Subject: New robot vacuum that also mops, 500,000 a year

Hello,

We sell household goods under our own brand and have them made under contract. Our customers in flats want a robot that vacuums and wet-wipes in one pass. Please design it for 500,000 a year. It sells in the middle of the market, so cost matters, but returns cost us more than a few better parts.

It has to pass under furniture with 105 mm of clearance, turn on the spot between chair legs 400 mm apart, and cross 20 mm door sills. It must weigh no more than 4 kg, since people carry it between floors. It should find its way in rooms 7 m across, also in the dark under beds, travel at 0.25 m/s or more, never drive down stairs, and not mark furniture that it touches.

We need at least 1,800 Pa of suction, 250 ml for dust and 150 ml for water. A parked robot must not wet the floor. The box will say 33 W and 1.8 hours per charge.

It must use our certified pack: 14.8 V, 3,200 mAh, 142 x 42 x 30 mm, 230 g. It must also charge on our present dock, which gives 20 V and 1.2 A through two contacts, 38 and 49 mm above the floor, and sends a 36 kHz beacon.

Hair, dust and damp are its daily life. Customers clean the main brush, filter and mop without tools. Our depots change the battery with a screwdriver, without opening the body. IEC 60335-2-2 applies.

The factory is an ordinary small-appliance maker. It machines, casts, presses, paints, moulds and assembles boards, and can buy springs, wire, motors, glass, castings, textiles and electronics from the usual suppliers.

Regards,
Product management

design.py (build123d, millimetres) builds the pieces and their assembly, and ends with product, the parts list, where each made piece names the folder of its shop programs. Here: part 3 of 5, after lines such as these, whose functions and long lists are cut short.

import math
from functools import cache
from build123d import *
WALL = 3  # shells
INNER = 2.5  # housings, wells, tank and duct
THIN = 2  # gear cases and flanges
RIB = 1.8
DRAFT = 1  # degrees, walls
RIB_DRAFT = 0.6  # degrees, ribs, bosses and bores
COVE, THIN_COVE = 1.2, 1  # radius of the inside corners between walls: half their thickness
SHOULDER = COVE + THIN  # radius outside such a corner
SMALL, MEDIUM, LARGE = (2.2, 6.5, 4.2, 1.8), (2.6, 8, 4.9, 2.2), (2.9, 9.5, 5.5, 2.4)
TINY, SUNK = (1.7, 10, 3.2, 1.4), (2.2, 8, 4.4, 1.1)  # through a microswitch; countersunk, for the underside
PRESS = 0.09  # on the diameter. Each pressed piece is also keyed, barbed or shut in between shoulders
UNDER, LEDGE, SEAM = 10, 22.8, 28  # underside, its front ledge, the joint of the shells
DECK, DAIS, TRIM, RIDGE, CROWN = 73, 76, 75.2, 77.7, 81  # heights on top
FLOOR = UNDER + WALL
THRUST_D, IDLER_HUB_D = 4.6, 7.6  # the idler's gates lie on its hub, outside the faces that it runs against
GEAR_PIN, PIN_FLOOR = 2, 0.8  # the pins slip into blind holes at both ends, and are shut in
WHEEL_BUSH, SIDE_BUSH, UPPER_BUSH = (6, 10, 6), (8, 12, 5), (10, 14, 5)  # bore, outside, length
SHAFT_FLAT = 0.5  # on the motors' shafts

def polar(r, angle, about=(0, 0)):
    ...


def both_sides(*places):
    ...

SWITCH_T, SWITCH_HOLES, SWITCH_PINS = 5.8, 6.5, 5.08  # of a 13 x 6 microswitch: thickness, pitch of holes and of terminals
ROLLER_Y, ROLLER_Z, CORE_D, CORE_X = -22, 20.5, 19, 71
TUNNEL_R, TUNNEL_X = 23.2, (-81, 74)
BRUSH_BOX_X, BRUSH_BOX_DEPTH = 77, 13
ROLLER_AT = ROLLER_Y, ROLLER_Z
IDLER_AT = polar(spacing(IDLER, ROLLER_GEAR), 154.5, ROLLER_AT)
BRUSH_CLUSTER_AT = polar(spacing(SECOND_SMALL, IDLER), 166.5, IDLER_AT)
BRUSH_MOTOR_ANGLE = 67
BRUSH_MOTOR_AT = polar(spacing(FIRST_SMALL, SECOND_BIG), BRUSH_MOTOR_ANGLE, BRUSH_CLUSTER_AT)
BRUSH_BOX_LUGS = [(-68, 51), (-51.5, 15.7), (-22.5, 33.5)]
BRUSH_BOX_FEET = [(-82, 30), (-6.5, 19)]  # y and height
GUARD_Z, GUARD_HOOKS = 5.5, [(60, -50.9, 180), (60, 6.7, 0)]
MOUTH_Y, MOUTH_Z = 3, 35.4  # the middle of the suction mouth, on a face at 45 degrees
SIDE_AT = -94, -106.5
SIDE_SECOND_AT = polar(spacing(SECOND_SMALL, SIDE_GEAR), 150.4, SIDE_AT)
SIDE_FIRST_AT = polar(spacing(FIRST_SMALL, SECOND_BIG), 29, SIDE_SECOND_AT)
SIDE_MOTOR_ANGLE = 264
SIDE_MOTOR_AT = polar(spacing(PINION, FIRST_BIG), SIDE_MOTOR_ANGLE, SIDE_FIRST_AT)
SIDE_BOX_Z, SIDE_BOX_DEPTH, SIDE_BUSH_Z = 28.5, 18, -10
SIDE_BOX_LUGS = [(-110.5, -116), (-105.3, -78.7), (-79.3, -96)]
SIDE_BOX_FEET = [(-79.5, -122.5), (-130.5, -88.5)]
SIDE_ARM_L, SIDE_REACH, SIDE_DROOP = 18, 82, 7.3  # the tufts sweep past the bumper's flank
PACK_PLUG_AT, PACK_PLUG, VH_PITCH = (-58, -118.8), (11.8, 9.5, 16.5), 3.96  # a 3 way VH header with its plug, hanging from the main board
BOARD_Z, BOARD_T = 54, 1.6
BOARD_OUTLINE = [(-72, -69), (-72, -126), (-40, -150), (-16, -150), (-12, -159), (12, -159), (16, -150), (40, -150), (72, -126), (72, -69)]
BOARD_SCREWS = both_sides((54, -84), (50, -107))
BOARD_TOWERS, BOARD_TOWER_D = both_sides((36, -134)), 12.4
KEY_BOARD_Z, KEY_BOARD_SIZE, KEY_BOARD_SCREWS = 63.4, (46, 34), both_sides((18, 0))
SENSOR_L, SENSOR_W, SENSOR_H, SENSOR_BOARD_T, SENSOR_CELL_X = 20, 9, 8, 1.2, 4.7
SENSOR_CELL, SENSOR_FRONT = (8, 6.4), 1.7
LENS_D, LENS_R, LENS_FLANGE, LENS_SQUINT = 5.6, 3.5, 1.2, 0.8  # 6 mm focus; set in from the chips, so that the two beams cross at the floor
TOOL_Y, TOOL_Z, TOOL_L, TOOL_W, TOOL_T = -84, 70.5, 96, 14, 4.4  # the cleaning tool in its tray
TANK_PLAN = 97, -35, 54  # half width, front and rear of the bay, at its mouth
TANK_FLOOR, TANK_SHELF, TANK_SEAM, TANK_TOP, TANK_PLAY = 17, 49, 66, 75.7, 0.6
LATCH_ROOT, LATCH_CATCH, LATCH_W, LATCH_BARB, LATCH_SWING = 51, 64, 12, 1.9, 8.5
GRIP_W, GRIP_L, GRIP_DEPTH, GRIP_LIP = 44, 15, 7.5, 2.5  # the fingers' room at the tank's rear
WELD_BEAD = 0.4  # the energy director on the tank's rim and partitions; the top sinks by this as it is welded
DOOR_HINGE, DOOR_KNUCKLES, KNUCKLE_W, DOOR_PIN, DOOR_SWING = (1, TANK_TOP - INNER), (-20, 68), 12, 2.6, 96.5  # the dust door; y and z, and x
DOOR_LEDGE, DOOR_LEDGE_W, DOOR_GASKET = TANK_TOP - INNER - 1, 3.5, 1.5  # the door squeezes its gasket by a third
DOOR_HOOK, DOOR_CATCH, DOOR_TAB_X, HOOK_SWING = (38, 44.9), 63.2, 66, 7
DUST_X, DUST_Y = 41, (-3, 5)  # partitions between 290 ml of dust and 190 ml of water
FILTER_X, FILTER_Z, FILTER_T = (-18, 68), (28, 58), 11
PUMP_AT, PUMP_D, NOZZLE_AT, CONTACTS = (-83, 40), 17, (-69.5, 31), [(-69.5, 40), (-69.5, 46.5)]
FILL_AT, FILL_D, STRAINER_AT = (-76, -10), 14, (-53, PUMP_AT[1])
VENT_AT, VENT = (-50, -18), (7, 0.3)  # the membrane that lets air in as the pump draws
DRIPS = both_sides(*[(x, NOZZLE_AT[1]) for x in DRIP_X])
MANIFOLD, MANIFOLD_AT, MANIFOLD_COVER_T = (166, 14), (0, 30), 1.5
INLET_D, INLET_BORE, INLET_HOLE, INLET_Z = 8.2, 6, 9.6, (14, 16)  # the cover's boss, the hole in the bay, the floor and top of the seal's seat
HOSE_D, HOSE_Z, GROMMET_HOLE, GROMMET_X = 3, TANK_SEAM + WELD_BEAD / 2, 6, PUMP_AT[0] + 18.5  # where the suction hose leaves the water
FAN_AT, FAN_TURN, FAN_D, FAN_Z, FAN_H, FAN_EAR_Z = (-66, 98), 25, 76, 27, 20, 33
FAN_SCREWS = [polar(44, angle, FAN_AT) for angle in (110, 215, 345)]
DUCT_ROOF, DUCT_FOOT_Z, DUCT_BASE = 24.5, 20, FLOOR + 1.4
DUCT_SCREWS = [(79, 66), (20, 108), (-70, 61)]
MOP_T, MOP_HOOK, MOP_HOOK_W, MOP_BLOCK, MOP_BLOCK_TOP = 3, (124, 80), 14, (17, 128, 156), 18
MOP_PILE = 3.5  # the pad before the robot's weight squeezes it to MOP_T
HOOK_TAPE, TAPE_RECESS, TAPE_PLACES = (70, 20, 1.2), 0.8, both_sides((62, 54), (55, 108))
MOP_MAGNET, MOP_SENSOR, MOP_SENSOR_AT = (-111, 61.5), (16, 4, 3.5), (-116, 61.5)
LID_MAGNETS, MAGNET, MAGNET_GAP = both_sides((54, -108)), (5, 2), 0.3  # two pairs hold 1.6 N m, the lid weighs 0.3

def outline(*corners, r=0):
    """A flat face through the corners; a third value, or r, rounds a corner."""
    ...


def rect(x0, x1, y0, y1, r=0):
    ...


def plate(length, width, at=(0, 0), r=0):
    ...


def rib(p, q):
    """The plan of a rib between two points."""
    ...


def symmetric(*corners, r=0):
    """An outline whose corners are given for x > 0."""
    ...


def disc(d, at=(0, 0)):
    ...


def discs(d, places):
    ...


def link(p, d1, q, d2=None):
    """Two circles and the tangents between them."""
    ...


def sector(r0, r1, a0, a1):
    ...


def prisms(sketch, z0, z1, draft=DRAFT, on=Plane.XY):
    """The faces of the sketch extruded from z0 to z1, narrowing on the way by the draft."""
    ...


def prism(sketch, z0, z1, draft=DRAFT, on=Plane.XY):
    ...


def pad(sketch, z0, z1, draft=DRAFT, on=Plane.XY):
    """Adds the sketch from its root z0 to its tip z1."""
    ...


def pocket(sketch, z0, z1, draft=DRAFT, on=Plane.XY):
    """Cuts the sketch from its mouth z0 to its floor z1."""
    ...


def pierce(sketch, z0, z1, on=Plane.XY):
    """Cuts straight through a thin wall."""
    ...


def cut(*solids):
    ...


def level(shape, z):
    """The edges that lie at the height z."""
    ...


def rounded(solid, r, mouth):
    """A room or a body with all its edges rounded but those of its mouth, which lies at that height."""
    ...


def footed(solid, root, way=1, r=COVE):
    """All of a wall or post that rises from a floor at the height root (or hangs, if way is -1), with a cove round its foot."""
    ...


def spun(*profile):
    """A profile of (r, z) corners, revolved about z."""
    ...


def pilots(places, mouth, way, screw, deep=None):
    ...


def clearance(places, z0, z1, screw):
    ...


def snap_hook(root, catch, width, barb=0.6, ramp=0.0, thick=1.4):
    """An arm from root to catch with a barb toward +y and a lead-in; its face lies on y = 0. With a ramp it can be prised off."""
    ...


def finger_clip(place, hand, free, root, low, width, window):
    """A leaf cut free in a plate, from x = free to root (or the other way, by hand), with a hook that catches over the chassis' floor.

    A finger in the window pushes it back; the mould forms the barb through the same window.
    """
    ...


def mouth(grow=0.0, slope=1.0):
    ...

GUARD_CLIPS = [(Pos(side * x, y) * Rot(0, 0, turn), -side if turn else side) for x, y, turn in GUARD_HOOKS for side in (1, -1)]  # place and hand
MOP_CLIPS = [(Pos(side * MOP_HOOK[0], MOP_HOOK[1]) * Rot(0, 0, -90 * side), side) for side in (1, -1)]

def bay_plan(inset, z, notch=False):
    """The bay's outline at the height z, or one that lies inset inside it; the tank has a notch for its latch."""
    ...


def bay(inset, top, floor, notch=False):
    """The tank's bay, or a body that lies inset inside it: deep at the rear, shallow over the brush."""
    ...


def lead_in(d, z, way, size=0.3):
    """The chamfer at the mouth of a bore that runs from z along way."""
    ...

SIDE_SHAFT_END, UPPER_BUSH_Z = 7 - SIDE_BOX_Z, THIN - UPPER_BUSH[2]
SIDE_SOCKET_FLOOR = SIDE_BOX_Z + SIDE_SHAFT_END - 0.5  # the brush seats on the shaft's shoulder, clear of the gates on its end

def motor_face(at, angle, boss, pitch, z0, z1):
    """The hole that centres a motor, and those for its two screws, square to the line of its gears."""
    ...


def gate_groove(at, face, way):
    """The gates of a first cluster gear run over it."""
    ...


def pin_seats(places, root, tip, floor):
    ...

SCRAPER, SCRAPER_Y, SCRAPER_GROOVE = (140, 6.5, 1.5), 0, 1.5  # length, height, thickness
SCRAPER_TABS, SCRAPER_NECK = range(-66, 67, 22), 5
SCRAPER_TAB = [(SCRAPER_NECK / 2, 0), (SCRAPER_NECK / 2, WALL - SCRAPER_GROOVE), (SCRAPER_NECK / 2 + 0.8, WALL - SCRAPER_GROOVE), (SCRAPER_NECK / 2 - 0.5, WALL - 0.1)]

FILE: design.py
SCRAPER_OUTLINE = [(-SCRAPER[0] / 2, 0), (-SCRAPER[0] / 2, -SCRAPER[1]), (SCRAPER[0] / 2, -SCRAPER[1]), (SCRAPER[0] / 2, 0),
                   *[(at + side * x, y) for at in SCRAPER_TABS[::-1] for side in (1, -1) for x, y in SCRAPER_TAB[::side]]]


@cache
def make_brush_guard():
    top, front = GUARD_Z + WALL, -57.5

    def plan(inset):
        return symmetric((84 - inset / 2, front + inset), (98 - inset, -41 + inset / 2), (98 - inset, 3 - inset / 2), (84 - inset / 2, 17.5 - inset), r=6 - inset)

    def ramp(inset):
        side = outline((-3 + 1.4 * inset, top - 0.5), (11.9, 22.6 - 1.35 * inset), (12.1, top - 0.5))
        return prism(side, -50, 50, 0, Plane.YZ) & prism(rect(-42.2 + inset, 42.2 - inset, -10, 12.2 - inset), GUARD_Z, 30)

    with BuildPart() as guard:
        pad(plan(0), UNDER, top, 0)
        pad(plan(0), top, GUARD_Z, 25)
        pocket(plan(WALL), UNDER, top, 20)
        pierce(outline((front - 1, UNDER + 0.5), (front + 5, GUARD_Z - 1), (front - 1, GUARD_Z - 1)), -100, 100, Plane.YZ)  # rides over a threshold
        pad(plate(2 * CORE_X + 12, 48.4, (0, ROLLER_Y), 3), top, UNDER, 0)
        add(ramp(0))  # leads the dirt up the chute
        cut(ramp(1.8) & prism(rect(-50, 50, 2.5, 20), GUARD_Z, 30))
        pocket(rect(-40.5, 40.5, 2.4, 10.5), GUARD_Z, top, RIB_DRAFT)
        pocket(plate(2 * CORE_X + 8.6, 41, (0, ROLLER_Y), 3), UNDER, GUARD_Z, 20)
        # The scraper's groove, the slots for its tabs and the room for their barbs
        pocket(plate(SCRAPER[0] + 0.4, SCRAPER[2] + 0.07, (0, SCRAPER_Y)), GUARD_Z, GUARD_Z + SCRAPER_GROOVE, RIB_DRAFT)
        pocket([plate(SCRAPER_NECK + 0.15, SCRAPER[2] + 0.07, (x, SCRAPER_Y)) for x in SCRAPER_TABS], GUARD_Z, top, RIB_DRAFT)
        pocket([plate(SCRAPER_NECK + 2.2, SCRAPER[2] + 0.2, (x, SCRAPER_Y)) for x in SCRAPER_TABS], FLOOR, top, RIB_DRAFT)
        # Saddle under the end block, and the lug that keeps the roller on its square
        pad([plate(THIN, 12, (x, ROLLER_Y)) for x in (-80, -84)], top, ROLLER_Z - 8, RIB_DRAFT)
        pad(rect(-88.8, -86.1, ROLLER_Y - 6, ROLLER_Y + 6), top, ROLLER_Z + 2, RIB_DRAFT)
        # Lugs locate it in the tunnel; two fingers of each hand pinch its four clips
        pad([plate(10, THIN, (x, ROLLER_Y + y)) for x, y in both_sides((55, TUNNEL_R - 1), (55, 1 - TUNNEL_R))], top, FLOOR, RIB_DRAFT)
        for place, hand in GUARD_CLIPS:
            finger_clip(place, hand, -5, 20, GUARD_Z, 10, 7.5)
    return guard.part


@cache
def make_scraper():
    with BuildPart() as scraper:
        pad(outline(*SCRAPER_OUTLINE), 0, SCRAPER[2], 0)
    return scraper.part


# The brush gearbox is drawn with +x along the robot's y, +y up and +z outboard.
def brush_box_plan(inset):
    return [disc(d - 2 * inset, at) for at, d in ((ROLLER_AT, 23.4), (IDLER_AT, 33.2), (BRUSH_CLUSTER_AT, 36.4), (BRUSH_MOTOR_AT, 26.6))]


def brush_box_screw_holes():
    return [prism(disc(MEDIUM[0] + 0.3, (y, 9)), -z + 0.5, -z - 90, 0, Plane.XZ) for y, z in BRUSH_BOX_FEET]


@cache
def make_brush_gear_case():
    depth = BRUSH_BOX_DEPTH
    with BuildPart() as case:
        pad(brush_box_plan(0), depth, 0, RIB_DRAFT)
        pad([rect(y - 4, y + 8, z, z + INNER) if y < ROLLER_Y else rect(y - 8, y + 4, z, z + INNER) for y, z in BRUSH_BOX_FEET], depth, depth - 8, RIB_DRAFT)
        pad(discs(5.2, BRUSH_BOX_LUGS), depth, depth - 8, RIB_DRAFT)
        cut(*[rounded(room, THIN_COVE, depth) for room in prisms(brush_box_plan(THIN), depth, THIN, RIB_DRAFT)])
        pilots(BRUSH_BOX_LUGS, depth, -1, SMALL, 6.5)
        # Seat of the 6800 bearing; the gear and the cover keep it in
        pad(disc(22.4, ROLLER_AT), THIN, 6, RIB_DRAFT)
        pocket(disc(19.8, ROLLER_AT), depth, 6, RIB_DRAFT)
        pierce(disc(19 - PRESS, ROLLER_AT), 6, 1)
        pierce(disc(16.4, ROLLER_AT), 1, 0)
        cut(Pos(*ROLLER_AT) * lead_in(19 - PRESS, 6, -1))
        pin_seats([IDLER_AT], THIN, 7.3, PIN_FLOOR)
        pin_seats([BRUSH_CLUSTER_AT], THIN, 2.9, PIN_FLOOR)
        motor_face(BRUSH_MOTOR_AT, BRUSH_MOTOR_ANGLE, DC_MOTOR_BOSS, 2 * DC_MOTOR_SCREWS[1], 0, THIN)
        cut(*brush_box_screw_holes())
    return case.part


@cache
def make_brush_gear_cover():
    depth = BRUSH_BOX_DEPTH
    with BuildPart() as cover:
        pad(brush_box_plan(0) + discs(5.2, BRUSH_BOX_LUGS), depth, depth + THIN, 0)
        pad(discs(THRUST_D, [IDLER_AT, BRUSH_CLUSTER_AT]) + [disc(13, ROLLER_AT) - disc(9.6, ROLLER_AT)], depth, depth - 0.3, 0)  # thrust faces
        pad(disc(5.8, BRUSH_MOTOR_AT) - disc(3, BRUSH_MOTOR_AT), depth, 8.2)  # keeps the pinion on its shaft
        pad(discs(5.6, [IDLER_AT, BRUSH_CLUSTER_AT]), depth + THIN, 15.7, 20)
        pierce(discs(GEAR_PIN + 0.04, [IDLER_AT, BRUSH_CLUSTER_AT]), depth - 1, PIN_FLOOR + 14.1)
        clearance(BRUSH_BOX_LUGS, depth, depth + THIN, SMALL)
        pierce(discs(5.6, BRUSH_BOX_LUGS), depth + THIN - 0.6, depth + THIN)
    return cover.part


MOUTH_GASKET = 4.6, 5  # width, thickness before the tank squeezes it to 3.5


@cache
def make_mouth_gasket():
    with BuildPart() as gasket:
        pad(mouth(MOUTH_GASKET[0]) - mouth(), 0, MOUTH_GASKET[1], 0)
    return gasket.part


# ======== Side brush. Its gearbox is drawn in the robot's plan, from its own underside
def side_box_plan(inset):
    return disc(34 - 2 * inset, SIDE_AT) + disc(36.2 - 2 * inset, SIDE_SECOND_AT) + disc(30.4 - 2 * inset, SIDE_FIRST_AT)


@cache
def make_side_gear_case():
    depth, nose = SIDE_BOX_DEPTH, UNDER + 1.5 - SIDE_BOX_Z
    with BuildPart() as case:
        pad(side_box_plan(0), depth, 0, RIB_DRAFT)
        pad([link(foot, 8, lobe, 14) for foot, lobe in zip(SIDE_BOX_FEET, (SIDE_AT, SIDE_SECOND_AT))], 0, THIN, 0)
        pad(discs(5.2, SIDE_BOX_LUGS), depth, depth - 8, RIB_DRAFT)
        room = prism(side_box_plan(THIN), depth, THIN, RIB_DRAFT)
        cut(room.fillet(THIN_COVE, level(room, THIN)))
        pilots(SIDE_BOX_LUGS, depth, -1, SMALL, 6.5)
        clearance(SIDE_BOX_FEET, 0, THIN, MEDIUM)
        pin_seats([SIDE_FIRST_AT], THIN, 7.9, PIN_FLOOR)
        gate_groove(SIDE_FIRST_AT, 7.9, -1)
        pin_seats([SIDE_SECOND_AT], THIN, 2.4, PIN_FLOOR)
        # Nose for the two sintered bushes; its end is the dust lip
        add(Pos(*SIDE_AT) * spun((0, 0), (9.1, 0), (9, UPPER_BUSH_Z - 1), (8.1, UPPER_BUSH_Z - 3), (8.05, SIDE_BUSH_Z - 1), (6.3, SIDE_BUSH_Z - 3), (6.2, nose), (0, nose)))
        fillet(level(case, 0).filter_by(GeomType.CIRCLE).filter_by(lambda edge: abs(edge.radius - 9.1) < 0.01), THIN_COVE)
        step = SIDE_BUSH_Z + SIDE_BUSH[2]
        pocket(disc(UPPER_BUSH[1] - PRESS / 2, SIDE_AT), THIN, UPPER_BUSH_Z, RIB_DRAFT)
        pocket(disc(SIDE_BUSH[1] + 0.8, SIDE_AT), UPPER_BUSH_Z, step)
        pierce(disc(SIDE_BUSH[1] - PRESS, SIDE_AT), step, SIDE_BUSH_Z)
        cut(*[Pos(*SIDE_AT) * lead_in(bush[1] - PRESS, z, -1) for bush, z in ((UPPER_BUSH, THIN), (SIDE_BUSH, step))])
        pocket(disc(8.5, SIDE_AT), SIDE_BUSH_Z, nose, RIB_DRAFT)
    return case.part


@cache
def make_side_gear_cover():
    depth = SIDE_BOX_DEPTH
    with BuildPart() as cover:
        pad(side_box_plan(0) + discs(5.2, SIDE_BOX_LUGS), depth, depth + THIN, 0)
        pin_seats([SIDE_SECOND_AT], depth, 12.3, PIN_FLOOR + 18.1)
        pin_seats([SIDE_FIRST_AT], depth, 17.3, PIN_FLOOR + 18.1)
        pad(disc(3.4, polar(4.3, 285, SIDE_AT)), depth, 7.8, RIB_DRAFT)  # takes the brush's thrust from the gear
        motor_face(SIDE_MOTOR_AT, SIDE_MOTOR_ANGLE, 6.4, 17, depth, depth + THIN)
        clearance(SIDE_BOX_LUGS, depth, depth + THIN, SMALL)
    return cover.part


SIDE_ARM_Z, SIDE_HUB_FOOT, SIDE_HUB_RIM, SIDE_HUB_TOP = 7, 2.8, (11.8, 5.49), 11
SIDE_ARM_PLACES = [Rot(0, 0, angle) * Pos(0, 0, SIDE_ARM_Z) * Rot(0, SIDE_DROOP, 0) for angle in (0, 180)]
SIDE_TUFT, SIDE_TIP = (2.2, 1.6), (8, 1.2)  # its section at the root and at the tip
SIDE_BEND = round(polar(SIDE_REACH, SIDE_DROOP)[1] + SIDE_TIP[1] / 2 - SIDE_ARM_Z, 1) + 0.1  # the floor bends the tip up by this


@cache
def make_side_bristles(bend=SIDE_BEND):
    """One tuft along +x; its root is moulded into an arm of the brush."""
    with BuildPart() as tuft:
        pad(plate(*SIDE_TUFT), SIDE_ARM_L - 7, SIDE_ARM_L, 0, Plane.YZ)
        for along in (0, 0.25, 0.5, 0.75, 1):
            with BuildSketch(Plane.YZ.offset(SIDE_ARM_L + along * (SIDE_REACH - SIDE_ARM_L))):
                with Locations((0, bend * along ** 2 * (3 - along) / 2)):
                    Rectangle(*[root + along * (tip - root) for root, tip in zip(SIDE_TUFT, SIDE_TIP)])
        loft()
    return tuft.part


def side_brush_sockets():
    return [prism(plate(*SIDE_TUFT), SIDE_ARM_L - 7, SIDE_ARM_L, 0, place * Plane.YZ.location) for place in SIDE_ARM_PLACES]


@cache
def make_side_brush_hub():
    seat = SIDE_SOCKET_FLOOR
    with BuildPart() as hub:
        add(spun((0, SIDE_HUB_FOOT), (9, SIDE_HUB_FOOT), SIDE_HUB_RIM, (11.6, 9.4), (9.8, 9.4), (9.6, 5.8), (4.6, 5.8), (4.4, SIDE_HUB_TOP), (0, SIDE_HUB_TOP)))
        section = outline((-2.6, 0), (-2.2, -1.9), (2.2, -1.9), (2.6, 0), (2.2, 1.9), (-2.2, 1.9))
        add([prism(section, 9.8, SIDE_ARM_L, 0, place * Plane.YZ.location) for place in SIDE_ARM_PLACES])
        cut(*side_brush_sockets())
        pocket(plate(5.24, 5.24, r=0.6), SIDE_HUB_TOP, seat)
        pocket(disc(5.2), SIDE_HUB_FOOT, seat - 1.6)
        clearance([(0, 0)], SIDE_HUB_FOOT, seat, SMALL)
    return hub.part


# ======== Tank, duct and mop
LEAN = math.tan(math.radians(DRAFT))
FILTER_AT = sum(FILTER_X) / 2, sum(FILTER_Z) / 2
FILTER_SIZE = FILTER_X[1] - FILTER_X[0], FILTER_Z[1] - FILTER_Z[0]
# The middle of the tank's outlet: +z looks to the rear, square to its wall
OUTLET = Pos(FILTER_AT[0], TANK_PLAN[2] - TANK_PLAY - (DAIS - FILTER_AT[1]) * LEAN, FILTER_AT[1]) * Rot(-DRAFT, 0, 0) * Rot(-90, 0, 180)
FILTER_PLACE = Pos(OUTLET.position - (0, 0.3, 0)) * Rot(-90, 0, 180)
LATCH_WALL = TANK_PLAN[1] + 9 + TANK_PLAY


def tank_partitions(thick=THIN, into=INNER):
    """Dust lies behind and left of these walls, water before and right of them; the pump has a dry well. They end at into from the bay."""
    side, rear, (near, far) = TANK_PLAN[0] - into, TANK_PLAN[2] - into, DUST_Y
    x, y = PUMP_AT[0] + 17.5, PUMP_AT[1] - 12.5
    a, b = (THIN + thick) / 2, (THIN - thick) / 2
    dust = outline((-DUST_X - a, rear), (-DUST_X - a, near - a), (DUST_X + a, near - a), (DUST_X + a, far - a), (side, far - a),
                   (side, far - b), (DUST_X + b, far - b), (DUST_X + b, near - b), (-DUST_X - b, near - b), (-DUST_X - b, rear))
    return [dust, outline((-side, y - a), (x + a, y - a), (x + a, rear), (x + b, rear), (x + b, y - b), (-side, y - b))]


def tank_plan(inset):
    """At the seam."""
    return bay_plan(inset, TANK_SEAM, True)


def tank_lip(play):
    """The plan of the step that locates the top for welding; the partitions pass through it."""
    return tank_plan(TANK_PLAY + INNER / 2 - play) - tank_plan(TANK_PLAY + INNER + play) - tank_partitions(THIN + 0.2 - 4 * play, 0)


def weld_bead():
    """One unbroken ridge along the rim and every partition."""
    base, middle = 1.5 * WELD_BEAD, TANK_PLAY + INNER / 4
    plans = [tank_plan(middle - base / 2) - tank_plan(middle + base / 2), *tank_partitions(base, middle)]
    return prisms(plans, TANK_SEAM, TANK_SEAM + WELD_BEAD, 25)


def air_window(start, end):
    """The air's way from the tank to the duct, between two planes that lean with their walls."""
    return prism(plate(*FILTER_SIZE, r=2), -40, 40, 0, FILTER_PLACE) & prism(plate(100, 50), start, end, 0, OUTLET)


FILTER_FLANGE = plate(FILTER_SIZE[0] + 2.4, FILTER_SIZE[1] + 2.4, r=3), 0.9


def filter_window():
    """With the rebate for the filter's flange."""
    return air_window(-INNER - 0.05, 30).fuse(prism(plate(FILTER_SIZE[0] + 2.8, FILTER_SIZE[1] + 2.8, r=3), -FILTER_FLANGE[1], 30, 0, FILTER_PLACE))


def grommet_hole(z):
    return prism(disc(GROMMET_HOLE, (PUMP_AT[1], z)), GROMMET_X - 3, GROMMET_X + 3, 0, Plane.YZ)


@cache
def make_tank():
    floor = TANK_FLOOR + INNER
    with BuildPart() as tank:
        add(rounded(bay(TANK_PLAY, TANK_SEAM, TANK_FLOOR, True), SHOULDER, TANK_SEAM))
        chambers = bay(TANK_PLAY + INNER, TANK_SEAM, floor, True).cut(*prisms(tank_partitions(), TANK_SEAM, floor - 1, -RIB_DRAFT))
        cut(*[rounded(chamber, COVE, TANK_SEAM) for chamber in chambers.solids()])
        pierce(Pos(0, MOUTH_Y + 2.5) * Rot(0, 0, 180) * mouth(slope=math.sqrt(0.5)), TANK_FLOOR, TANK_SHELF + 2)
        cut(filter_window())
        pierce(tank_lip(0.1), TANK_SEAM, TANK_SEAM - 1.3)
        add(weld_bead())
        # Pump's cradle, the outlet with its barb, holes for the contacts, half the hole for the hose's grommet
        pad([Pos(*PUMP_AT) * grip for grip in (sector(7.5, 10, -140, 50), rect(-11.3, -7.5, -1, 1), rect(-1, 1, 7.5, 11.3))], floor, floor + 6, RIB_DRAFT)
        pocket(disc(PUMP_D + 0.04, PUMP_AT), floor + 6, floor, RIB_DRAFT)
        pad(disc(12, STRAINER_AT), floor, floor + 2.5, 0)
        pierce(disc(9 - PRESS, STRAINER_AT), floor, floor + 3)
        pad(disc(3.6, NOZZLE_AT), floor, floor + 6, 2)
        pad(disc(4, NOZZLE_AT), TANK_FLOOR, FLOOR + 1, 4)
        pocket(disc(1.6, NOZZLE_AT), FLOOR + 1, floor + 6, RIB_DRAFT)
        pierce(discs(3.1, CONTACTS), TANK_FLOOR, floor)
        pierce(discs(4.7, CONTACTS), TANK_FLOOR, TANK_FLOOR + 0.6)
        cut(grommet_hole(TANK_SEAM))
        # Ribs that hold the tank back against the duct's seal, and two that locate the latch for welding
        add([rib & bay(0.15, TANK_SEAM, TANK_FLOOR) for rib in prisms([plate(3, 3, at) for at in both_sides((60, TANK_PLAN[1] + 0.3))], TANK_SEAM, TANK_SHELF + 3)])
        pad([plate(1.4, 2.4, at) for at in both_sides((LATCH_W / 2 + 0.8, LATCH_WALL))], TANK_SEAM, TANK_SHELF + 4, RIB_DRAFT)
    return tank.part

def door_corners(t):
    """The dust door's seat, t inside its walls; it passes round the grip."""
    wall = TANK_PLAY + INNER + 0.2 + t
    x0, x1, y0, y1 = t - DUST_X, TANK_PLAN[0] - wall, DUST_Y[1] + t, TANK_PLAN[2] - wall
    x, y = GRIP_W / 2 + INNER + t, TANK_PLAN[2] - GRIP_L - INNER - t
    return [(x0, y0, 1), (x1, y0, 1), (x1, y1, max(5.5 - t, 1)), (x, y1, 1), (x, y, 1), (x0, y, 1)]


def grip_room():
    """It runs in from the rear, under a lip that the fingers lift the tank by."""
    rear, floor, half = TANK_PLAN[2], TANK_TOP - GRIP_DEPTH, GRIP_W / 2
    room = prism(rect(-half, half, floor, TANK_TOP + 4, 2), -rear - 20, GRIP_L - rear, RIB_DRAFT, Plane.XZ)
    return room - prism(rect(-50, 50, TANK_TOP - THIN, TANK_TOP + 10), GRIP_L - rear, GRIP_L - GRIP_LIP - rear, 0, Plane.XZ)


KNUCKLE_PLACES = [Pos(x, DOOR_HINGE[0]) for x in DOOR_KNUCKLES]
DOOR_CAP = 7, 8  # over a pin of the door
DOOR_GATE = door_corners(0)[1][0], 26  # the middle of the door's left edge
DOOR_CAP_PLACES = [place * Pos(side * (KNUCKLE_W / 2 + 0.4 + DOOR_CAP[0] / 2), -1) for place, side in zip(KNUCKLE_PLACES, (-1, 1))]


def door_pins(d, length):
    """They point away from each other, out of the two knuckles."""
    return [prism(disc(d, DOOR_HINGE), x, x + side * (KNUCKLE_W / 2 + length), 0, Plane.YZ) for x, side in zip(DOOR_KNUCKLES, (-1, 1))]


@cache
def make_tank_top():
    rear, face, axis, well = TANK_PLAN[2], TANK_SEAM + WELD_BEAD, DOOR_HINGE[1], INNER + 0.3

    def filler(grow):
        return link(FILL_AT, 24 + 2 * grow, (FILL_AT[0], FILL_AT[1] + 19), 16 + 2 * grow)

    with BuildPart() as top:
        pad(tank_plan(TANK_PLAY), face, TANK_TOP)
        room = prism(tank_plan(TANK_PLAY + INNER), face, TANK_TOP - INNER)
        cut(room.cut(prism(rect(-GRIP_W / 2 - INNER, GRIP_W / 2 + INNER, rear - GRIP_L - INNER, rear + 5, 3), TANK_TOP, face), prism(filler(INNER), TANK_TOP, TANK_TOP - 5)))
        pad(tank_partitions(into=INNER + 0.3), face, TANK_TOP - 1, -RIB_DRAFT)
        fillet(level(top, TANK_TOP - INNER), COVE)
        pad(tank_lip(0), face, face - 1.2, 0)
        cut(grip_room())
        pierce(filler(0), TANK_TOP, TANK_TOP - 3)
        pierce([disc(FILL_D, FILL_AT), disc(3, (FILL_AT[0], FILL_AT[1] + 19)), disc(2, VENT_AT)], face, TANK_TOP)
        pierce(disc(VENT[0] + 0.4, VENT_AT), TANK_TOP, TANK_TOP - 0.5)
        cut(grommet_hole(face))
        # The dust door's seat with its ledge, and the notch for its tab
        pad(outline(*door_corners(-RIB)), TANK_TOP - 1, DOOR_LEDGE - THIN)
        pad([place * plate(KNUCKLE_W + 4.6, 2 * well + 3.6, (0, -0.5)) for place in KNUCKLE_PLACES], TANK_TOP - 1, axis - well - THIN)
        pad([place * plate(DOOR_CAP[0] + 4, DOOR_CAP[1] + 3.4, (0, -0.3)) for place in DOOR_CAP_PLACES], TANK_TOP - 1, axis - 3.2)
        pocket(outline(*door_corners(0)), TANK_TOP, DOOR_LEDGE)
        pierce(outline(*door_corners(DOOR_LEDGE_W)), DOOR_LEDGE, DOOR_LEDGE - THIN)
        pocket(plate(20, 8, (DOOR_TAB_X, rear)), TANK_TOP, DOOR_LEDGE)
        # Wells for its knuckles, whose front edges stop it past upright; seats for its pins and their caps; the keeper of its hook
        pocket([place * plate(KNUCKLE_W + 0.6, 2 * well) for place in KNUCKLE_PLACES], TANK_TOP, axis - well)
        pierce([place * rect(-KNUCKLE_W / 2 - 0.3, KNUCKLE_W / 2 + 0.3, 0, 5) for place in KNUCKLE_PLACES], TANK_TOP, axis - 0.3)
        pierce([place * plate(DOOR_CAP[0] + 0.4, DOOR_CAP[1] + 0.1) for place in DOOR_CAP_PLACES], TANK_TOP, axis)
        cut(*door_pins(DOOR_PIN + 0.2, 4.5))
        # Notches for the gates of the caps and the door
        pierce([place * plate(2.4, 1.2, (0, -DOOR_CAP[1] / 2)) for place in DOOR_CAP_PLACES], TANK_TOP, axis)
        pocket(plate(1, 8, DOOR_GATE), TANK_TOP, DOOR_LEDGE)
        keeper = outline((2.3, DOOR_LEDGE - 1), (2.3, DOOR_CATCH + 3.3), (0.1, DOOR_CATCH + 0.8), (0.1, DOOR_CATCH), (3.9, DOOR_CATCH), (4.1, DOOR_LEDGE - 1))
        add(Pos(*DOOR_HOOK) * (prism(keeper, -6, 6, 0, Plane.YZ) & prism(plate(10, 20), DOOR_LEDGE, DOOR_CATCH)))
        # Ribs that keep the pump and the strainer in their seats
        for (x, y), aside, height in ((PUMP_AT, 5.5, PUMP_L - 6), (STRAINER_AT, 3, 6)):
            pad(plate(6, 2.2, (x, y + aside)), TANK_TOP - 1, TANK_FLOOR + INNER + height + WELD_BEAD + 0.2, RIB_DRAFT)
    return top.part


@cache
def make_dust_door():
    """Its hook's ramp holds it on the gasket, and lets go when a finger lifts the tab with 10 N."""
    y, under = DOOR_HINGE
    with BuildPart() as door:
        pad(outline(*door_corners(0.4)) & rect(-100, 100, DUST_Y[1] + 1, 100), under, TANK_TOP, 0)
        pad(outline(*door_corners(DOOR_LEDGE_W + 0.9)) - outline(*door_corners(DOOR_LEDGE_W + 2.4)) - plate(12, 8, DOOR_HOOK), under, under - 4, RIB_DRAFT)
        pad(rect(DOOR_TAB_X - 9, DOOR_TAB_X + 9, TANK_PLAN[2] - 6, TANK_PLAN[2] - 1, 1), under, TANK_TOP, 0)
        pierce(rect(DOOR_TAB_X - 10, DOOR_TAB_X + 10, TANK_PLAN[2] - 3.7, TANK_PLAN[2]), under, under + 1.2)
        for x in DOOR_KNUCKLES:
            pad(disc(2 * INNER, DOOR_HINGE) + rect(y, y + 6, under, TANK_TOP), x - KNUCKLE_W / 2, x + KNUCKLE_W / 2, 0, Plane.YZ)
        add(door_pins(DOOR_PIN, 4))
        add(Pos(*DOOR_HOOK) * snap_hook(under, DOOR_CATCH + 0.1, 8, barb=0.8, ramp=0.9, thick=1.2))
    return door.part


@cache
def make_door_cap():
    with BuildPart() as cap:
        pad(plate(*DOOR_CAP), 0, INNER, 0)
        pierce(disc(DOOR_PIN + 0.2, (1, 0)), -DOOR_CAP[0], DOOR_CAP[0], Plane.YZ)
    return cap.part


DOOR_GASKET_EDGES = 0.3, DOOR_LEDGE_W - 0.2


@cache
def make_door_gasket():
    outer, inner = DOOR_GASKET_EDGES
    with BuildPart() as gasket:
        pad(outline(*door_corners(outer)) - outline(*door_corners(inner)), 0, DOOR_GASKET, 0)
    return gasket.part


@cache
def make_fill_plug():
    """From its seat; the strap ends in a peg that keeps it on the tank."""
    with BuildPart() as plug:
        pad(disc(21) + link((0, 0), 8, (0, 19)), 0, 1.8, 0)
        for at, r in (((0, 0), FILL_D / 2 + 0.3), ((0, 19), 1.7)):  # each has a bead under the tank's wall
            add(Pos(*at) * spun((0, 0), (r, 0), (r, -2.1), (r + 0.2, -2.5), (r - 0.7, -4), (0, -4)))
        pocket(disc(FILL_D - 4), -4, 0)
        pad(plate(10, 2, r=0.5), 1.8, 2.8, 0)
    return plug.part


@cache
def make_hose_grommet():
    """Along z, about its middle; the weld of the tank's top squeezes its wall by a sixth."""
    r, neck = GROMMET_HOLE / 2 + 0.3, THIN / 2 + 0.15
    with BuildPart() as grommet:
        half = [(HOSE_D / 2, neck + 1.3), (r + 1.2, neck + 1.2), (r + 1.2, neck + 0.05), (r, neck)]
        add(spun(*half, *[(radius, -z) for radius, z in half[::-1]]))
    return grommet.part


@cache
def make_manifold_cover():
    """It closes the grooves in the chassis' floor; its boss rises into the hole in the bay."""
    floor, top = INLET_Z
    with BuildPart() as cover:
        pad(plate(*MANIFOLD, MANIFOLD_AT, 3), FLOOR, FLOOR + MANIFOLD_COVER_T, 0)
        pad(disc(INLET_D, NOZZLE_AT), FLOOR + MANIFOLD_COVER_T, top, 8)
        pierce(disc(INLET_BORE, NOZZLE_AT), floor, top)
        pierce(disc(4.2, NOZZLE_AT), FLOOR, floor)
    return cover.part


@cache
def make_manifold_seal():
    """A sleeve pushed into the cover's boss from the bay: its bore grips the tank's outlet, its flange stops the hole round it."""
    (floor, seat), top, r, flange = INLET_Z, TANK_FLOOR - 0.1, INLET_BORE / 2 + 0.1, INLET_HOLE / 2 + 0.1
    with BuildPart() as seal:
        add(spun((1.6, floor), (r - 0.3, floor), (r, floor + 0.4), (r, seat), (flange, seat), (flange, top), (2.2, top), (1.6, top - 0.6)))
    return seal.part


FLAP_OUTLINE, FLAP_T, FLAP_FOLD, FLAP_SWING = [(39, -7.6, 3), (31, 14, 2), (-31, 14, 2), (-39, -7.6, 3)], 0.5, 11.3, 60
FLAP_SEAT = 2 * INNER + 0.4 + TANK_PLAY  # the tank's inside, from the mouth's face


@cache
def make_dust_flap():
    """Stuck on along its upper edge. The air lifts it; it falls shut over the mouth when the fan stops."""
    with BuildPart() as flap:
        pad(outline(*FLAP_OUTLINE), FLAP_SEAT, FLAP_SEAT + FLAP_T, 0, MOUTH)
    return flap.part


@cache
def make_tank_latch():
    """A hairpin. The back is welded to the tank; the thumb pushes the front until its pad meets the tank, and lifts by the ridge."""
    back = LATCH_WALL - 0.05
    face = TANK_PLAN[1] + 0.9
    side = outline((back + 0.3, LATCH_ROOT, 2), (back, TANK_SEAM), (back - 1.5, TANK_SEAM), (back - 1.3, LATCH_ROOT + 1.4, 1), (face + 1.6, LATCH_ROOT + 1.4, 1),
                   (face + 1.4, TANK_TOP - 3), (face + 5.3, TANK_TOP - 2), (face + 5.3, TANK_TOP - 0.4), (face - 0.7, TANK_TOP - 0.4, 0.6), (face - 0.7, TANK_TOP - 1.6),
                   (face, TANK_TOP - 2), (face, LATCH_CATCH - 0.3), (face - LATCH_BARB, LATCH_CATCH - 0.3), (face - LATCH_BARB, LATCH_CATCH - 0.9),
                   (face, LATCH_CATCH - 5), (face + 0.2, LATCH_ROOT, 2))
    with BuildPart() as latch:
        for way in (1, -1):
            pad(side, 0, way * LATCH_W / 2, RIB_DRAFT, Plane.YZ)
    return latch.part


SEAL_SIZE, SEAL_T, DUCT_GAP = (FILTER_SIZE[0] + 9, FILTER_SIZE[1] + 9), 4, 2.8
DUCT_X, DUCT_FACE = (FILTER_X[0] - 7, FILTER_X[1] + 7), TANK_PLAN[2] - TANK_PLAY - (DAIS - DUCT_BASE) * LEAN + DUCT_GAP
FOOT_SEAL = -0.6, 4, 2  # its edges inside the duct's outline, its thickness before it is squeezed


def duct_foot(t):
    """The corners of the duct's rim, t inside its outline."""
    (x0, x1), r = DUCT_X, 29 - t
    round_fan = [(*polar(r / math.cos(math.radians(35)), angle, FAN_AT), r - 0.2) for angle in (105, 175, 245)]
    return [(x0 + t, DUCT_FACE + t, 1), (x1 - t, DUCT_FACE + t, 1), (x1 - t, 77.7 - 0.7 * t, 4), *round_fan, (-58.2, 69.9 + t, 1), (x0 + t, 58.4 + t, 1)]


def duct_window():
    return air_window(-30, DUCT_GAP + INNER + 0.05)


@cache
def make_duct():
    (x0, x1), face = DUCT_X, DUCT_FACE

    def hood(t):
        low = disc(58 - 2 * t, FAN_AT) + outline((x0 + t + 1, face + t + 3), (x1 - t - 1, face + t + 3), (x1 - t - 1, 78 - t, 6), (-58, 125.5 - t), (-70, 74 + t))
        side = outline((40, FLOOR), (110, FLOOR), (110, DUCT_ROOF - t - 1), (90 - 0.4 * t, DUCT_ROOF - t - 1), (66.5 - t, 47 - 0.4 * t, 0 if t else INNER), (66 - t, FILTER_Z[1] + 6.5 - t), (40, FILTER_Z[1] + 6.5 - t))
        plan = outline((x0 + t, face + t), (x1 - t, face + t), (x1 - t, 77 - t, 5), (36, 91 - t, 10), (x0 + t, 91 - t))
        return [prism(low, DUCT_BASE, DUCT_ROOF - t), prism(side, -40, 90, 0, Plane.YZ) & prism(plan, DUCT_BASE, 70)]

    with BuildPart() as duct:
        low, tall = hood(0)
        add([low, tall])
        add(footed(tall, DUCT_ROOF) & prism(low.faces().sort_by(Axis.Z)[-1], 0, COVE + 1, 0))
        pad([link(at, 7.4, (at[0] + dx, at[1] + dy), 9) for at, (dx, dy) in zip(DUCT_SCREWS, ((-8, 0), (-4, -10), (1, 12)))], DUCT_FOOT_Z, DUCT_FOOT_Z + THIN, 0)
        cut(*[rounded(room, COVE, DUCT_BASE) for room in hood(INNER)])
        cut(duct_window())
        pad(disc(6.2, FAN_SCREWS[2]), DUCT_ROOF - 1, FAN_EAR_Z, RIB_DRAFT)
        pilots(FAN_SCREWS[2:], FAN_EAR_Z, -1, MEDIUM)
        pierce(disc(32, FAN_AT), DUCT_ROOF - INNER, DUCT_ROOF)
        clearance(DUCT_SCREWS, DUCT_FOOT_Z, DUCT_FOOT_Z + THIN, MEDIUM)
    return duct.part


@cache
def make_fan_mount():
    """A soft ring drawn over the fan's casing, to damp it."""
    r, hem = FAN_D / 2, FAN_H - 9.5
    with BuildPart() as mount:
        add(spun((26, FAN_H), (26.1, FAN_H + 2.5, 1), (r + 2.3, FAN_H + 2.5, 3), (r + 2.5, hem), (r, hem), (r - 0.15, FAN_H)))
        pocket(rect(FAN_NOZZLE[0] - 13.8, FAN_NOZZLE[0] + 17, 0, FAN_NOZZLE[1]), hem, FAN_H)
    return mount.part


FAN_SEAL = 46, 32, 3.5  # outside, bore, thickness before it is squeezed to 2.5
EXHAUST_FOAM = 34, 22, 6
BATTERY_PAD = 100, 24, 3


@cache
def make_duct_seal():
    with BuildPart() as seal:
        pad(plate(*SEAL_SIZE, r=4) - plate(*FILTER_SIZE, r=2), 0, SEAL_T, 0)
    return seal.part


@cache
def make_foot_seal():
    with BuildPart() as seal:
        pad(outline(*duct_foot(FOOT_SEAL[0])) - outline(*duct_foot(FOOT_SEAL[1])), 0, FOOT_SEAL[2], 0)
    return seal.part


@cache
def make_fan_seal():
    with BuildPart() as seal:
        pad(disc(FAN_SEAL[0]) - disc(FAN_SEAL[1]), 0, FAN_SEAL[2], 0)
    return seal.part


@cache
def make_exhaust_foam():
    with BuildPart() as foam:
        pad(plate(*EXHAUST_FOAM[:2], r=2), 0, EXHAUST_FOAM[2], 0)
    return foam.part


@cache
def make_battery_pad():
    with BuildPart() as foam:
        pad(plate(*BATTERY_PAD[:2], r=2), 0, BATTERY_PAD[2], 0)
    return foam.part


MOP_CORNERS = [(98, 21, 5), (101, 48, 5), (156, 50, 8), (142, 88, 40), (92, 138, 50)]  # for x > 0
MOP_OUTLINE = [*MOP_CORNERS, *[(-x, y, r) for x, y, r in MOP_CORNERS[::-1]]]


@cache
def make_mop_pad():
    with BuildPart() as mop:
        pad(outline(*MOP_OUTLINE), 0, MOP_PILE, 0)
    return mop.part


@cache
def make_mop_holder():
    top, (half, front, rear) = MOP_T + WALL, MOP_BLOCK
    with BuildPart() as holder:
        pad(outline(*MOP_OUTLINE), MOP_T, top, 0)
        # Ribs that bear on the chassis
        pad([plate(length, RIB, (0, y)) for length, y in ((186, 24.5), (186, 38), (280, 55), (276, 68), (224, 92), (210, 107), (186, 122))]
            + [rib((x, 24.5), (x, 122)) for x in (-92, -67, -38, 0, 38, 67, 92)], top, UNDER, RIB_DRAFT)
        # The block in the middle is the grip, and locates the holder
        add(rounded(prism(rect(-half, half, front, rear, 3.5), MOP_T, MOP_BLOCK_TOP), SHOULDER, MOP_T))
        cut(rounded(prism(rect(-half + THIN, half - THIN, front + THIN, rear - THIN, 1.5), MOP_T, MOP_BLOCK_TOP - THIN), COVE, MOP_T))
        pierce(discs(8, DRIPS), MOP_T, top)
        # Recesses for the hook tapes that hold the pad, and the seat of the magnet that tells the robot that the mop is on
        pierce([plate(HOOK_TAPE[0] + 0.6, HOOK_TAPE[1] + 0.6, at, 2) for at in TAPE_PLACES], MOP_T, MOP_T + TAPE_RECESS)
        pad(disc(MAGNET[0] + 3, MOP_MAGNET), top, UNDER - 0.3, RIB_DRAFT)
        pierce(disc(MAGNET[0] + 0.15, MOP_MAGNET), UNDER - 0.3 - MAGNET[1], UNDER)
        # Two side clips, each with a button at the holder's edge
        for place, hand in MOP_CLIPS:
            finger_clip(place, hand, -16, 24, MOP_T, MOP_HOOK_W, 2)
            pierce(place * plate(10.4, 30, (-12.3 * hand, 14.9)), MOP_T, top)
            pad(place * plate(7.4, 10, (-12.3 * hand, 4)), MOP_T, top, 0)
            pad(place * plate(7.4, THIN, (-12.3 * hand, 8)), top, UNDER - 0.3, RIB_DRAFT)
    return holder.part


# ======== Cleaning tool: a comb at -x, a guarded blade at +x
BLADE_AT, TOOL_BLADE = TOOL_L / 2 - 12, (9, 9, 0.4)  # its edge; length, width, thickness
BLADE_BEVEL = 20


@cache
def make_tool_blade():
    """Its edge lies on x = 0."""
    length, width, thickness = TOOL_BLADE
    with BuildPart() as blade:
        pad(outline((-length, 0), (0, 0), (-thickness / math.tan(math.radians(BLADE_BEVEL)), thickness), (-length, thickness)), -width / 2, width / 2, 0, Plane.XZ)
    return blade.part


TOOL_SLOT = rect(BLADE_AT - 3, TOOL_L, -1.5, 1.5)  # leads hair to the edge, and keeps fingers from it
TOOL_BLADE_PLACE = Pos(BLADE_AT, 0, (TOOL_T - TOOL_BLADE[2]) / 2)


@cache
def make_cleaning_tool():
    end, half = TOOL_L / 2, TOOL_W / 2
    plan = outline((-end, -half, 0.5), (end - 8, -half, 3), (end - 3.5, -1), (end, 1), (end - 6, half, 3), (-end, half, 0.5))
    with BuildPart() as tool:
        for z in (0, TOOL_T):
            pad(plan, TOOL_T / 2, z)
        pierce(TOOL_SLOT, 0, TOOL_T)
        pocket(rect(14 - end, BLADE_AT - 12, THIN - half, half - THIN, 2), 0, TOOL_T - THIN)
        for z in (0, TOOL_T):
            pocket([plate(24, 1.6, (-end, y)) for y in (-4.65, -1.55, 1.55, 4.65)], z, TOOL_T / 2)
        cut(TOOL_BLADE_PLACE * make_tool_blade())
    return tool.part


# ======== Boards and sensors
@cache
def make_main_board():
    with BuildPart() as board:
        pad(outline(*BOARD_OUTLINE), 0, BOARD_T, 0)
        pierce(discs(3, BOARD_SCREWS) + discs(BOARD_TOWER_D, BOARD_TOWERS), 0, BOARD_T)
        pierce(discs(1.7, [(PACK_PLUG_AT[0] + k * VH_PITCH, PACK_PLUG_AT[1]) for k in (-1, 0, 1)]), 0, BOARD_T)
    return board.part


@cache
def make_key_board():
    with BuildPart() as board:
        pad(plate(*KEY_BOARD_SIZE), 0, BOARD_T, 0)
        pierce(discs(3, KEY_BOARD_SCREWS), 0, BOARD_T)
    return board.part


@cache
def make_sensor_board():
    with BuildPart() as board:
        pad(plate(SENSOR_L, SENSOR_W), 0, SENSOR_BOARD_T, 0)
    return board.part


@cache
def make_dock_board():
    with BuildPart() as board:
        pad(plate(SENSOR_L, SENSOR_W), 0, SENSOR_BOARD_T, 0)
    return board.part


LENS_PLACES = [Rot(0, 0, turn) * Pos(SENSOR_CELL_X, 0, SENSOR_FRONT) for turn in (0, 180)]


@cache
def make_sensor_housing():
    """Opaque; its face lies on z = 0. Emitter and receiver each have a cell of their own, and the wall between them reaches the board."""
    with BuildPart() as housing:
        pad(plate(SENSOR_L, SENSOR_W, r=0.6), SENSOR_H, 0, RIB_DRAFT)
        for place in LENS_PLACES:
            pocket(plate(SENSOR_CELL[0] + 0.1, SENSOR_CELL[1] + 0.1, r=0.6), SENSOR_H - SENSOR_FRONT, 0, RIB_DRAFT, place)
            pierce(disc(LENS_D + 0.1, (-LENS_SQUINT, 0)), 0, -SENSOR_FRONT, place)
    return housing.part


@cache
def make_sensor_lens():
    """From its seat in a cell of the housing; the dome stays behind the housing's face."""
    centre = math.sqrt(LENS_R ** 2 - LENS_D ** 2 / 4)
    with BuildPart() as lens:
        with Locations((-LENS_SQUINT, 0, centre)):
            Sphere(LENS_R)
        split(bisect_by=Plane.XY, keep=Keep.BOTTOM)
        pad(plate(SENSOR_CELL[0] - 0.75, SENSOR_CELL[1] - 0.15, (-0.3, 0), 0.6), 0, LENS_FLANGE, 0)  # short on the side of its gate
    return lens.part


# ======== Bought parts
def cross_recess(head, height):
    pocket([plate(0.55 * head, 0.14 * head) + plate(0.14 * head, 0.55 * head)], height, 0.5 * height, 0)


@cache
def make_tapping_screw(screw):
    d, length, head, height = screw
    with BuildPart() as part:
        add(spun((0, -length), (0.1 * d, -length), (d / 2, 0.8 * d - length), (d / 2, 0), (head / 2, 0), (head / 2, 0.58 * height), (0.33 * head, height), (0, height)))
        cross_recess(head, height)
    return part.part


@cache
def make_sunk_screw():
    d, length, head, height = SUNK
    with BuildPart() as part:
        add(spun((0, -length), (0.1, -length), (d / 2, 1.2 * d - length), (d / 2, -height), (head / 2, 0), (0, 0)))
        pierce(plate(0.5 * head, 0.12 * head) + plate(0.12 * head, 0.5 * head), -0.7 * height, 0)
    return part.part


@cache
def make_motor_screw():
    with BuildPart() as part:
        add(spun((0, -5), (0.95, -5), (1.25, -4.7), (1.25, 0), (2.5, 0), (2.5, 0.95), (1.45, 2.1), (0, 2.1)))
        cross_recess(5, 2.1)
    return part.part


def tube(bore, d, length, edge=0.0):
    with BuildPart() as part:
        Cylinder(d / 2, length, align=(Align.CENTER, Align.CENTER, Align.MIN))
        if edge:
            chamfer(part.edges().filter_by(GeomType.CIRCLE), edge)
        if bore:
            pierce(disc(bore), 0, length)
    return part.part


@cache
def make_pin(d, length):
    return tube(0, d, length, d / 10)


@cache
def make_magnet():
    return tube(0, *MAGNET, 0.15)


@cache
def make_bush(bore, d, length):
    return tube(bore, d, length, 0.3)


@cache
def make_inner_ring(bore, d, width):
    return tube(bore, bore + 0.32 * (d - bore), width)


@cache
def make_outer_ring(bore, d, width):
    return tube(bore + 0.32 * (d - bore) + 0.1, d, width, 0.3)


# Can diameter and length, boss diameter and height, screw pitch, shaft diameter and length
WHEEL_MOTOR = 24.4, 30.8, 6.4, 1.7, 17, 2, 7.5
SIDE_MOTOR = 24.4, 18.4, 6.4, 1.7, 17, 2, 7
LIDAR_MOTOR = 24.4, 12.3, 6, 1.2, 0, 2, 6.8


@cache
def make_motor_can(motor):
    """Its face lies on z = 0, the shaft points to +z."""
    d, length, boss, boss_h, pitch, shaft, _ = motor
    with BuildPart() as can:
        add(spun((0, boss_h), (boss / 2, boss_h), (boss / 2, 0), (d / 2, 0, 0.9), (d / 2, 2.5 - length), (d / 2 - 0.5, 2.5 - length), (d / 2 - 0.5, -length),
                 (boss / 2, -length), (boss / 2, -length - 0.6), (0, -length - 0.6)))
        pad([plate(2.4, 0.4, (0, way * 0.33 * d)) for way in (1, -1)], -length, -length - 2.5, 0)  # terminals
        pierce(disc(shaft + 0.04), boss_h, -length - 1 if motor == WHEEL_MOTOR else -4)
        if pitch:
            pierce(discs(2.5, both_sides((pitch / 2, 0))), 0, -3.5)
    return can.part


@cache
def make_motor_shaft(motor):
    _, length, _, _, _, d, reach = motor
    tail = -length - 3.9 if motor == WHEEL_MOTOR else -3.9
    with BuildPart() as shaft:
        add(spun((0, tail), (d / 2, tail), (d / 2, reach - 0.2), (d / 2 - 0.2, reach), (0, reach)))
        if motor == WHEEL_MOTOR:
            pad(disc(13), tail, tail + 1.8, 0)  # the encoder's magnet
        if motor != LIDAR_MOTOR:
            pierce(rect(d / 2 - SHAFT_FLAT, d, -d, d), 2.2, reach)
    return shaft.part


@cache
def make_encoder_board():
    back = -WHEEL_MOTOR[1] - 0.6
    with BuildPart() as board:
        pad(disc(23) - disc(4) - [plate(2.4, 0.4, (0, way * 0.33 * WHEEL_MOTOR[0])) for way in (1, -1)], back, back - 1, 0)
        pad([plate(3, 2, (0, 0)).moved(Rot(0, 0, angle) * Pos(0, 8.2)) for angle in (-135, 135)], back - 1, back - 2.2, 0)  # Hall sensors
    return board.part


@cache
def make_microswitch():
    """It lies flat on a peg and a screw; the leaf is on +y, the terminals on -y."""
    with BuildPart() as case:
        pad(rect(-6.4, 6.4, -1.5, 5, 0.4), 0, SWITCH_T, 0)
        pad([plate(0.5, 3.6, (way * SWITCH_PINS, -3.2)) for way in (-1, 0, 1)], SWITCH_T / 2 - 0.6, SWITCH_T / 2 + 0.6, 0)
        pierce(discs(2, both_sides((SWITCH_HOLES / 2, 0))), 0, SWITCH_T)
        cut(make_microswitch_leaf())
    return case.part


@cache
def make_microswitch_leaf():
    reach, lift = 16, 5.2
    with BuildPart() as leaf:
        pad(outline((5.9, 2.5), (5.6, 2.5), (5.6, 5.4), (5.9 - reach, 5 + lift - 0.2), (5.9 - reach, 5 + lift), (5.9, 5.55)), 1.2, 4.6, 0)
    return leaf.part


TACT_SWITCH_W = 6  # body, both ways
TACT_SWITCH_H = 4.3  # height of the button's top over the board
TACT_SWITCH_HB = 3.5  # height of the body over the board
TACT_SWITCH_BUTTON = 3.5  # button diameter
TACT_SWITCH_RIM = 4.3  # height of the button's round part; below H if a square head for a cap stands on it
TACT_SWITCH_SQ = 0.0  # side of the square head, 0 if none
TACT_SWITCH_PX = 8  # terminals apart along x, middle of hole or pad
TACT_SWITCH_PY = 4.5  # terminals apart along y
TACT_SWITCH_LEG = 0.7  # terminal width
TACT_SWITCH_PIN = 0  # terminal length below the board's top, 0 for surface mount
TACT_SWITCH_SPAN = 9  # width over the terminals
TACT_SWITCH_TRAVEL = 0.3


def make_tact_switch_body():
    side, pin = TACT_SWITCH_W / 2, TACT_SWITCH_PX / 2
    leg = [(side - 0.3, 1), (side - 0.3, 1.3), (side + 0.7, 1.3), (side + 0.7, 0.3), (TACT_SWITCH_SPAN / 2, 0.3), (TACT_SWITCH_SPAN / 2, 0), (side + 0.4, 0), (side + 0.4, 1)]
    if TACT_SWITCH_PIN:  # kinked, so that it holds in the board until it is soldered
        leg = [(side - 0.3, 1), (side - 0.3, 1.3), (pin + 0.15, 1.3), (pin + 0.15, 0), (TACT_SWITCH_SPAN / 2, -1), (pin + 0.15, -2), (pin + 0.1, -TACT_SWITCH_PIN),
               (pin - 0.1, -TACT_SWITCH_PIN), (pin - 0.15, -2), (TACT_SWITCH_SPAN / 2 - 0.3, -1), (pin - 0.15, 0), (pin - 0.15, 1)]
    with BuildPart() as body:
        with Locations((0, 0, (TACT_SWITCH_HB - 0.4) / 2)):
            Box(TACT_SWITCH_W, TACT_SWITCH_W, TACT_SWITCH_HB - 0.4)
        with Locations((0, 0, TACT_SWITCH_HB - 0.2)):
            Box(TACT_SWITCH_W - 0.3, TACT_SWITCH_W - 0.3, 0.4)  # the steel cover
        with Locations(*[(s * 0.38 * TACT_SWITCH_W, t * 0.38 * TACT_SWITCH_W, TACT_SWITCH_HB + 0.1) for s in (-1, 1) for t in (-1, 1)]):
            Cylinder(0.07 * TACT_SWITCH_W, 0.2)  # the pegs that rivet it on
        with Locations((0, 0, TACT_SWITCH_HB)):
            Cylinder(TACT_SWITCH_BUTTON / 2 + 0.1, 2 * (0.8 + TACT_SWITCH_TRAVEL), mode=Mode.SUBTRACT)
        for y in (-TACT_SWITCH_PY / 2, TACT_SWITCH_PY / 2):
            with BuildSketch(Plane.XZ.offset(y)):
                with BuildLine():
                    Polyline(*leg, close=True)
                make_face()
                mirror(about=Plane.YZ)
            extrude(amount=TACT_SWITCH_LEG / 2, both=True)
    return body.part


def make_tact_switch_button():
    with BuildPart() as button:
        with Locations((0, 0, TACT_SWITCH_HB - 0.8)):
            Cylinder(TACT_SWITCH_BUTTON / 2, TACT_SWITCH_RIM - TACT_SWITCH_HB + 0.8, align=(Align.CENTER, Align.CENTER, Align.MIN))
        chamfer(button.faces().sort_by(Axis.Z)[-1].edges(), 0.15)
        if TACT_SWITCH_SQ:
            with Locations((0, 0, (TACT_SWITCH_RIM + TACT_SWITCH_H) / 2)):
                Box(TACT_SWITCH_SQ, TACT_SWITCH_SQ, TACT_SWITCH_H - TACT_SWITCH_RIM)  # a cap presses onto it
    return button.part


def make_tact_switch_dome():
    """It carries the button, and snaps through onto the contact."""
    crown = TACT_SWITCH_HB - 0.8
    rim = crown - TACT_SWITCH_TRAVEL
    with BuildPart() as dome:
        add(spun((0, crown), (0.6, crown), (1.8, rim + 0.08), (1.8, rim), (1.5, rim), (0.6, crown - 0.08), (0, crown - 0.08)))
    return dome.part


SPEAKER_D = 28  # outside diameter
SPEAKER_H = 5  # depth over all
SPEAKER_RIM = 2  # width of the gasket on the rim
SPEAKER_RIM_H = 0.6  # gasket thickness
SPEAKER_TRAY = 2.6  # basket depth, rim to floor
SPEAKER_FLOOR = 22  # diameter of the basket's floor
SPEAKER_CUP = 13.5  # magnet cup diameter
SPEAKER_VENT = 2.2  # vents in the floor


def make_speaker_basket():
    a, b, g = SPEAKER_D / 2 - SPEAKER_RIM - 0.8, SPEAKER_FLOOR / 2, -SPEAKER_RIM_H
    with BuildPart() as basket:
        with BuildSketch(Plane.XZ):  # 0.5 mm sheet, pressed to a tray with a flat rim
            with BuildLine():
                Polyline((0, -SPEAKER_TRAY), (b, -SPEAKER_TRAY), (a, g), (SPEAKER_D / 2, g), (SPEAKER_D / 2, g - 0.5), (a + 0.5, g - 0.5), (b + 0.4, -SPEAKER_TRAY - 0.5), (0, -SPEAKER_TRAY - 0.5), close=True)
            make_face()
        revolve(axis=Axis.Z)
        with PolarLocations((SPEAKER_CUP + SPEAKER_FLOOR) / 4, 6):
            Cylinder(SPEAKER_VENT / 2, 100, mode=Mode.SUBTRACT)
        with Locations((0, 0, -SPEAKER_H)):
            Cylinder(SPEAKER_CUP / 2, SPEAKER_H - SPEAKER_TRAY, align=(Align.CENTER, Align.CENTER, Align.MIN))  # the magnet in its cup
        fillet(basket.edges().group_by(Axis.Z)[0], 0.5)
    return basket.part


def make_speaker_cone():
    a, g, c = SPEAKER_D / 2 - SPEAKER_RIM, -SPEAKER_RIM_H, SPEAKER_CUP * 0.36
    roll, low = 0.07 * SPEAKER_D, -SPEAKER_TRAY + 0.6
    with BuildPart() as cone:
        with BuildSketch(Plane.XZ):  # rim, roll, cone and dome: one curve drawn twice, 0.25 mm apart
            with BuildLine():
                for up in (0, 0.25):
                    Line((a - 0.02, g + up), (a - 0.8, g + up))
                    ThreePointArc((a - 0.8, g + up), (a - 0.8 - roll / 2, g + up + 0.1 * roll), (a - 0.8 - roll, g + up))
                    Line((a - 0.8 - roll, g + up), (c, low + up))
                    ThreePointArc((c, low + up), (c / 2, low + up + 0.19 * c), (0, low + up + 0.25 * c))
                Line((a - 0.02, g), (a - 0.02, g + 0.25))
                Line((0, low + 0.25 * c), (0, low + 0.25 * c + 0.25))
            make_face()
        revolve(axis=Axis.Z)
    return cone.part


def make_speaker_gasket():
    with BuildPart() as gasket:
        Cylinder(SPEAKER_D / 2, SPEAKER_RIM_H, align=(Align.CENTER, Align.CENTER, Align.MAX))
        Cylinder(SPEAKER_D / 2 - SPEAKER_RIM, SPEAKER_RIM_H, align=(Align.CENTER, Align.CENTER, Align.MAX), mode=Mode.SUBTRACT)
    return gasket.part


def make_speaker_terminals():
    wide = (SPEAKER_FLOOR - SPEAKER_CUP) / 2 - 0.6
    with BuildPart() as terminals:
        with Locations((0, -(SPEAKER_FLOOR + SPEAKER_CUP) / 4, -SPEAKER_TRAY - 0.5)):
            Box(SPEAKER_CUP * 0.38, wide, 0.6, align=(Align.CENTER, Align.CENTER, Align.MAX))
        with Locations((-SPEAKER_CUP * 0.1, -(SPEAKER_FLOOR + SPEAKER_CUP) / 4, -SPEAKER_TRAY - 1.1), (SPEAKER_CUP * 0.1, -(SPEAKER_FLOOR + SPEAKER_CUP) / 4, -SPEAKER_TRAY - 1.1)):
            Cylinder(min(wide, SPEAKER_CUP * 0.2) * 0.4, 0.2, align=(Align.CENTER, Align.CENTER, Align.MAX))  # solder
    return terminals.part


DC_MOTOR_D = 27.7  # can diameter
DC_MOTOR_FLATS = []  # thickness over the can's flats; none if it is round
DC_MOTOR_BODY = 37.8  # length of the can and its end cap
DC_MOTOR_CAP = 5.5  # length of the end cap
DC_MOTOR_TABS = 5  # length of the terminals behind it
DC_MOTOR_SHAFT = 2.3  # shaft diameter; it is bought with a flat
DC_MOTOR_SHAFT_L = 12  # shaft's end from the front
DC_MOTOR_BOSS = 10  # boss round the shaft, diameter
DC_MOTOR_BOSS_H = 2  # boss height
DC_MOTOR_SCREWS = [-8, 8]  # threads in the front from the middle, along x; none if it is clamped
DC_MOTOR_THREAD = 2.5  # their thread
DC_MOTOR_VENTS = []  # cooling windows in the can, height; none if closed


def dc_motor_helper(width, top, length):
    with BuildSketch(Plane.XY.offset(top)) as outline:
        Circle(width / 2)
        for flats in DC_MOTOR_FLATS:
            Rectangle(width + 1, flats + width - DC_MOTOR_D, mode=Mode.INTERSECT)
    return extrude(outline.sketch, -length)
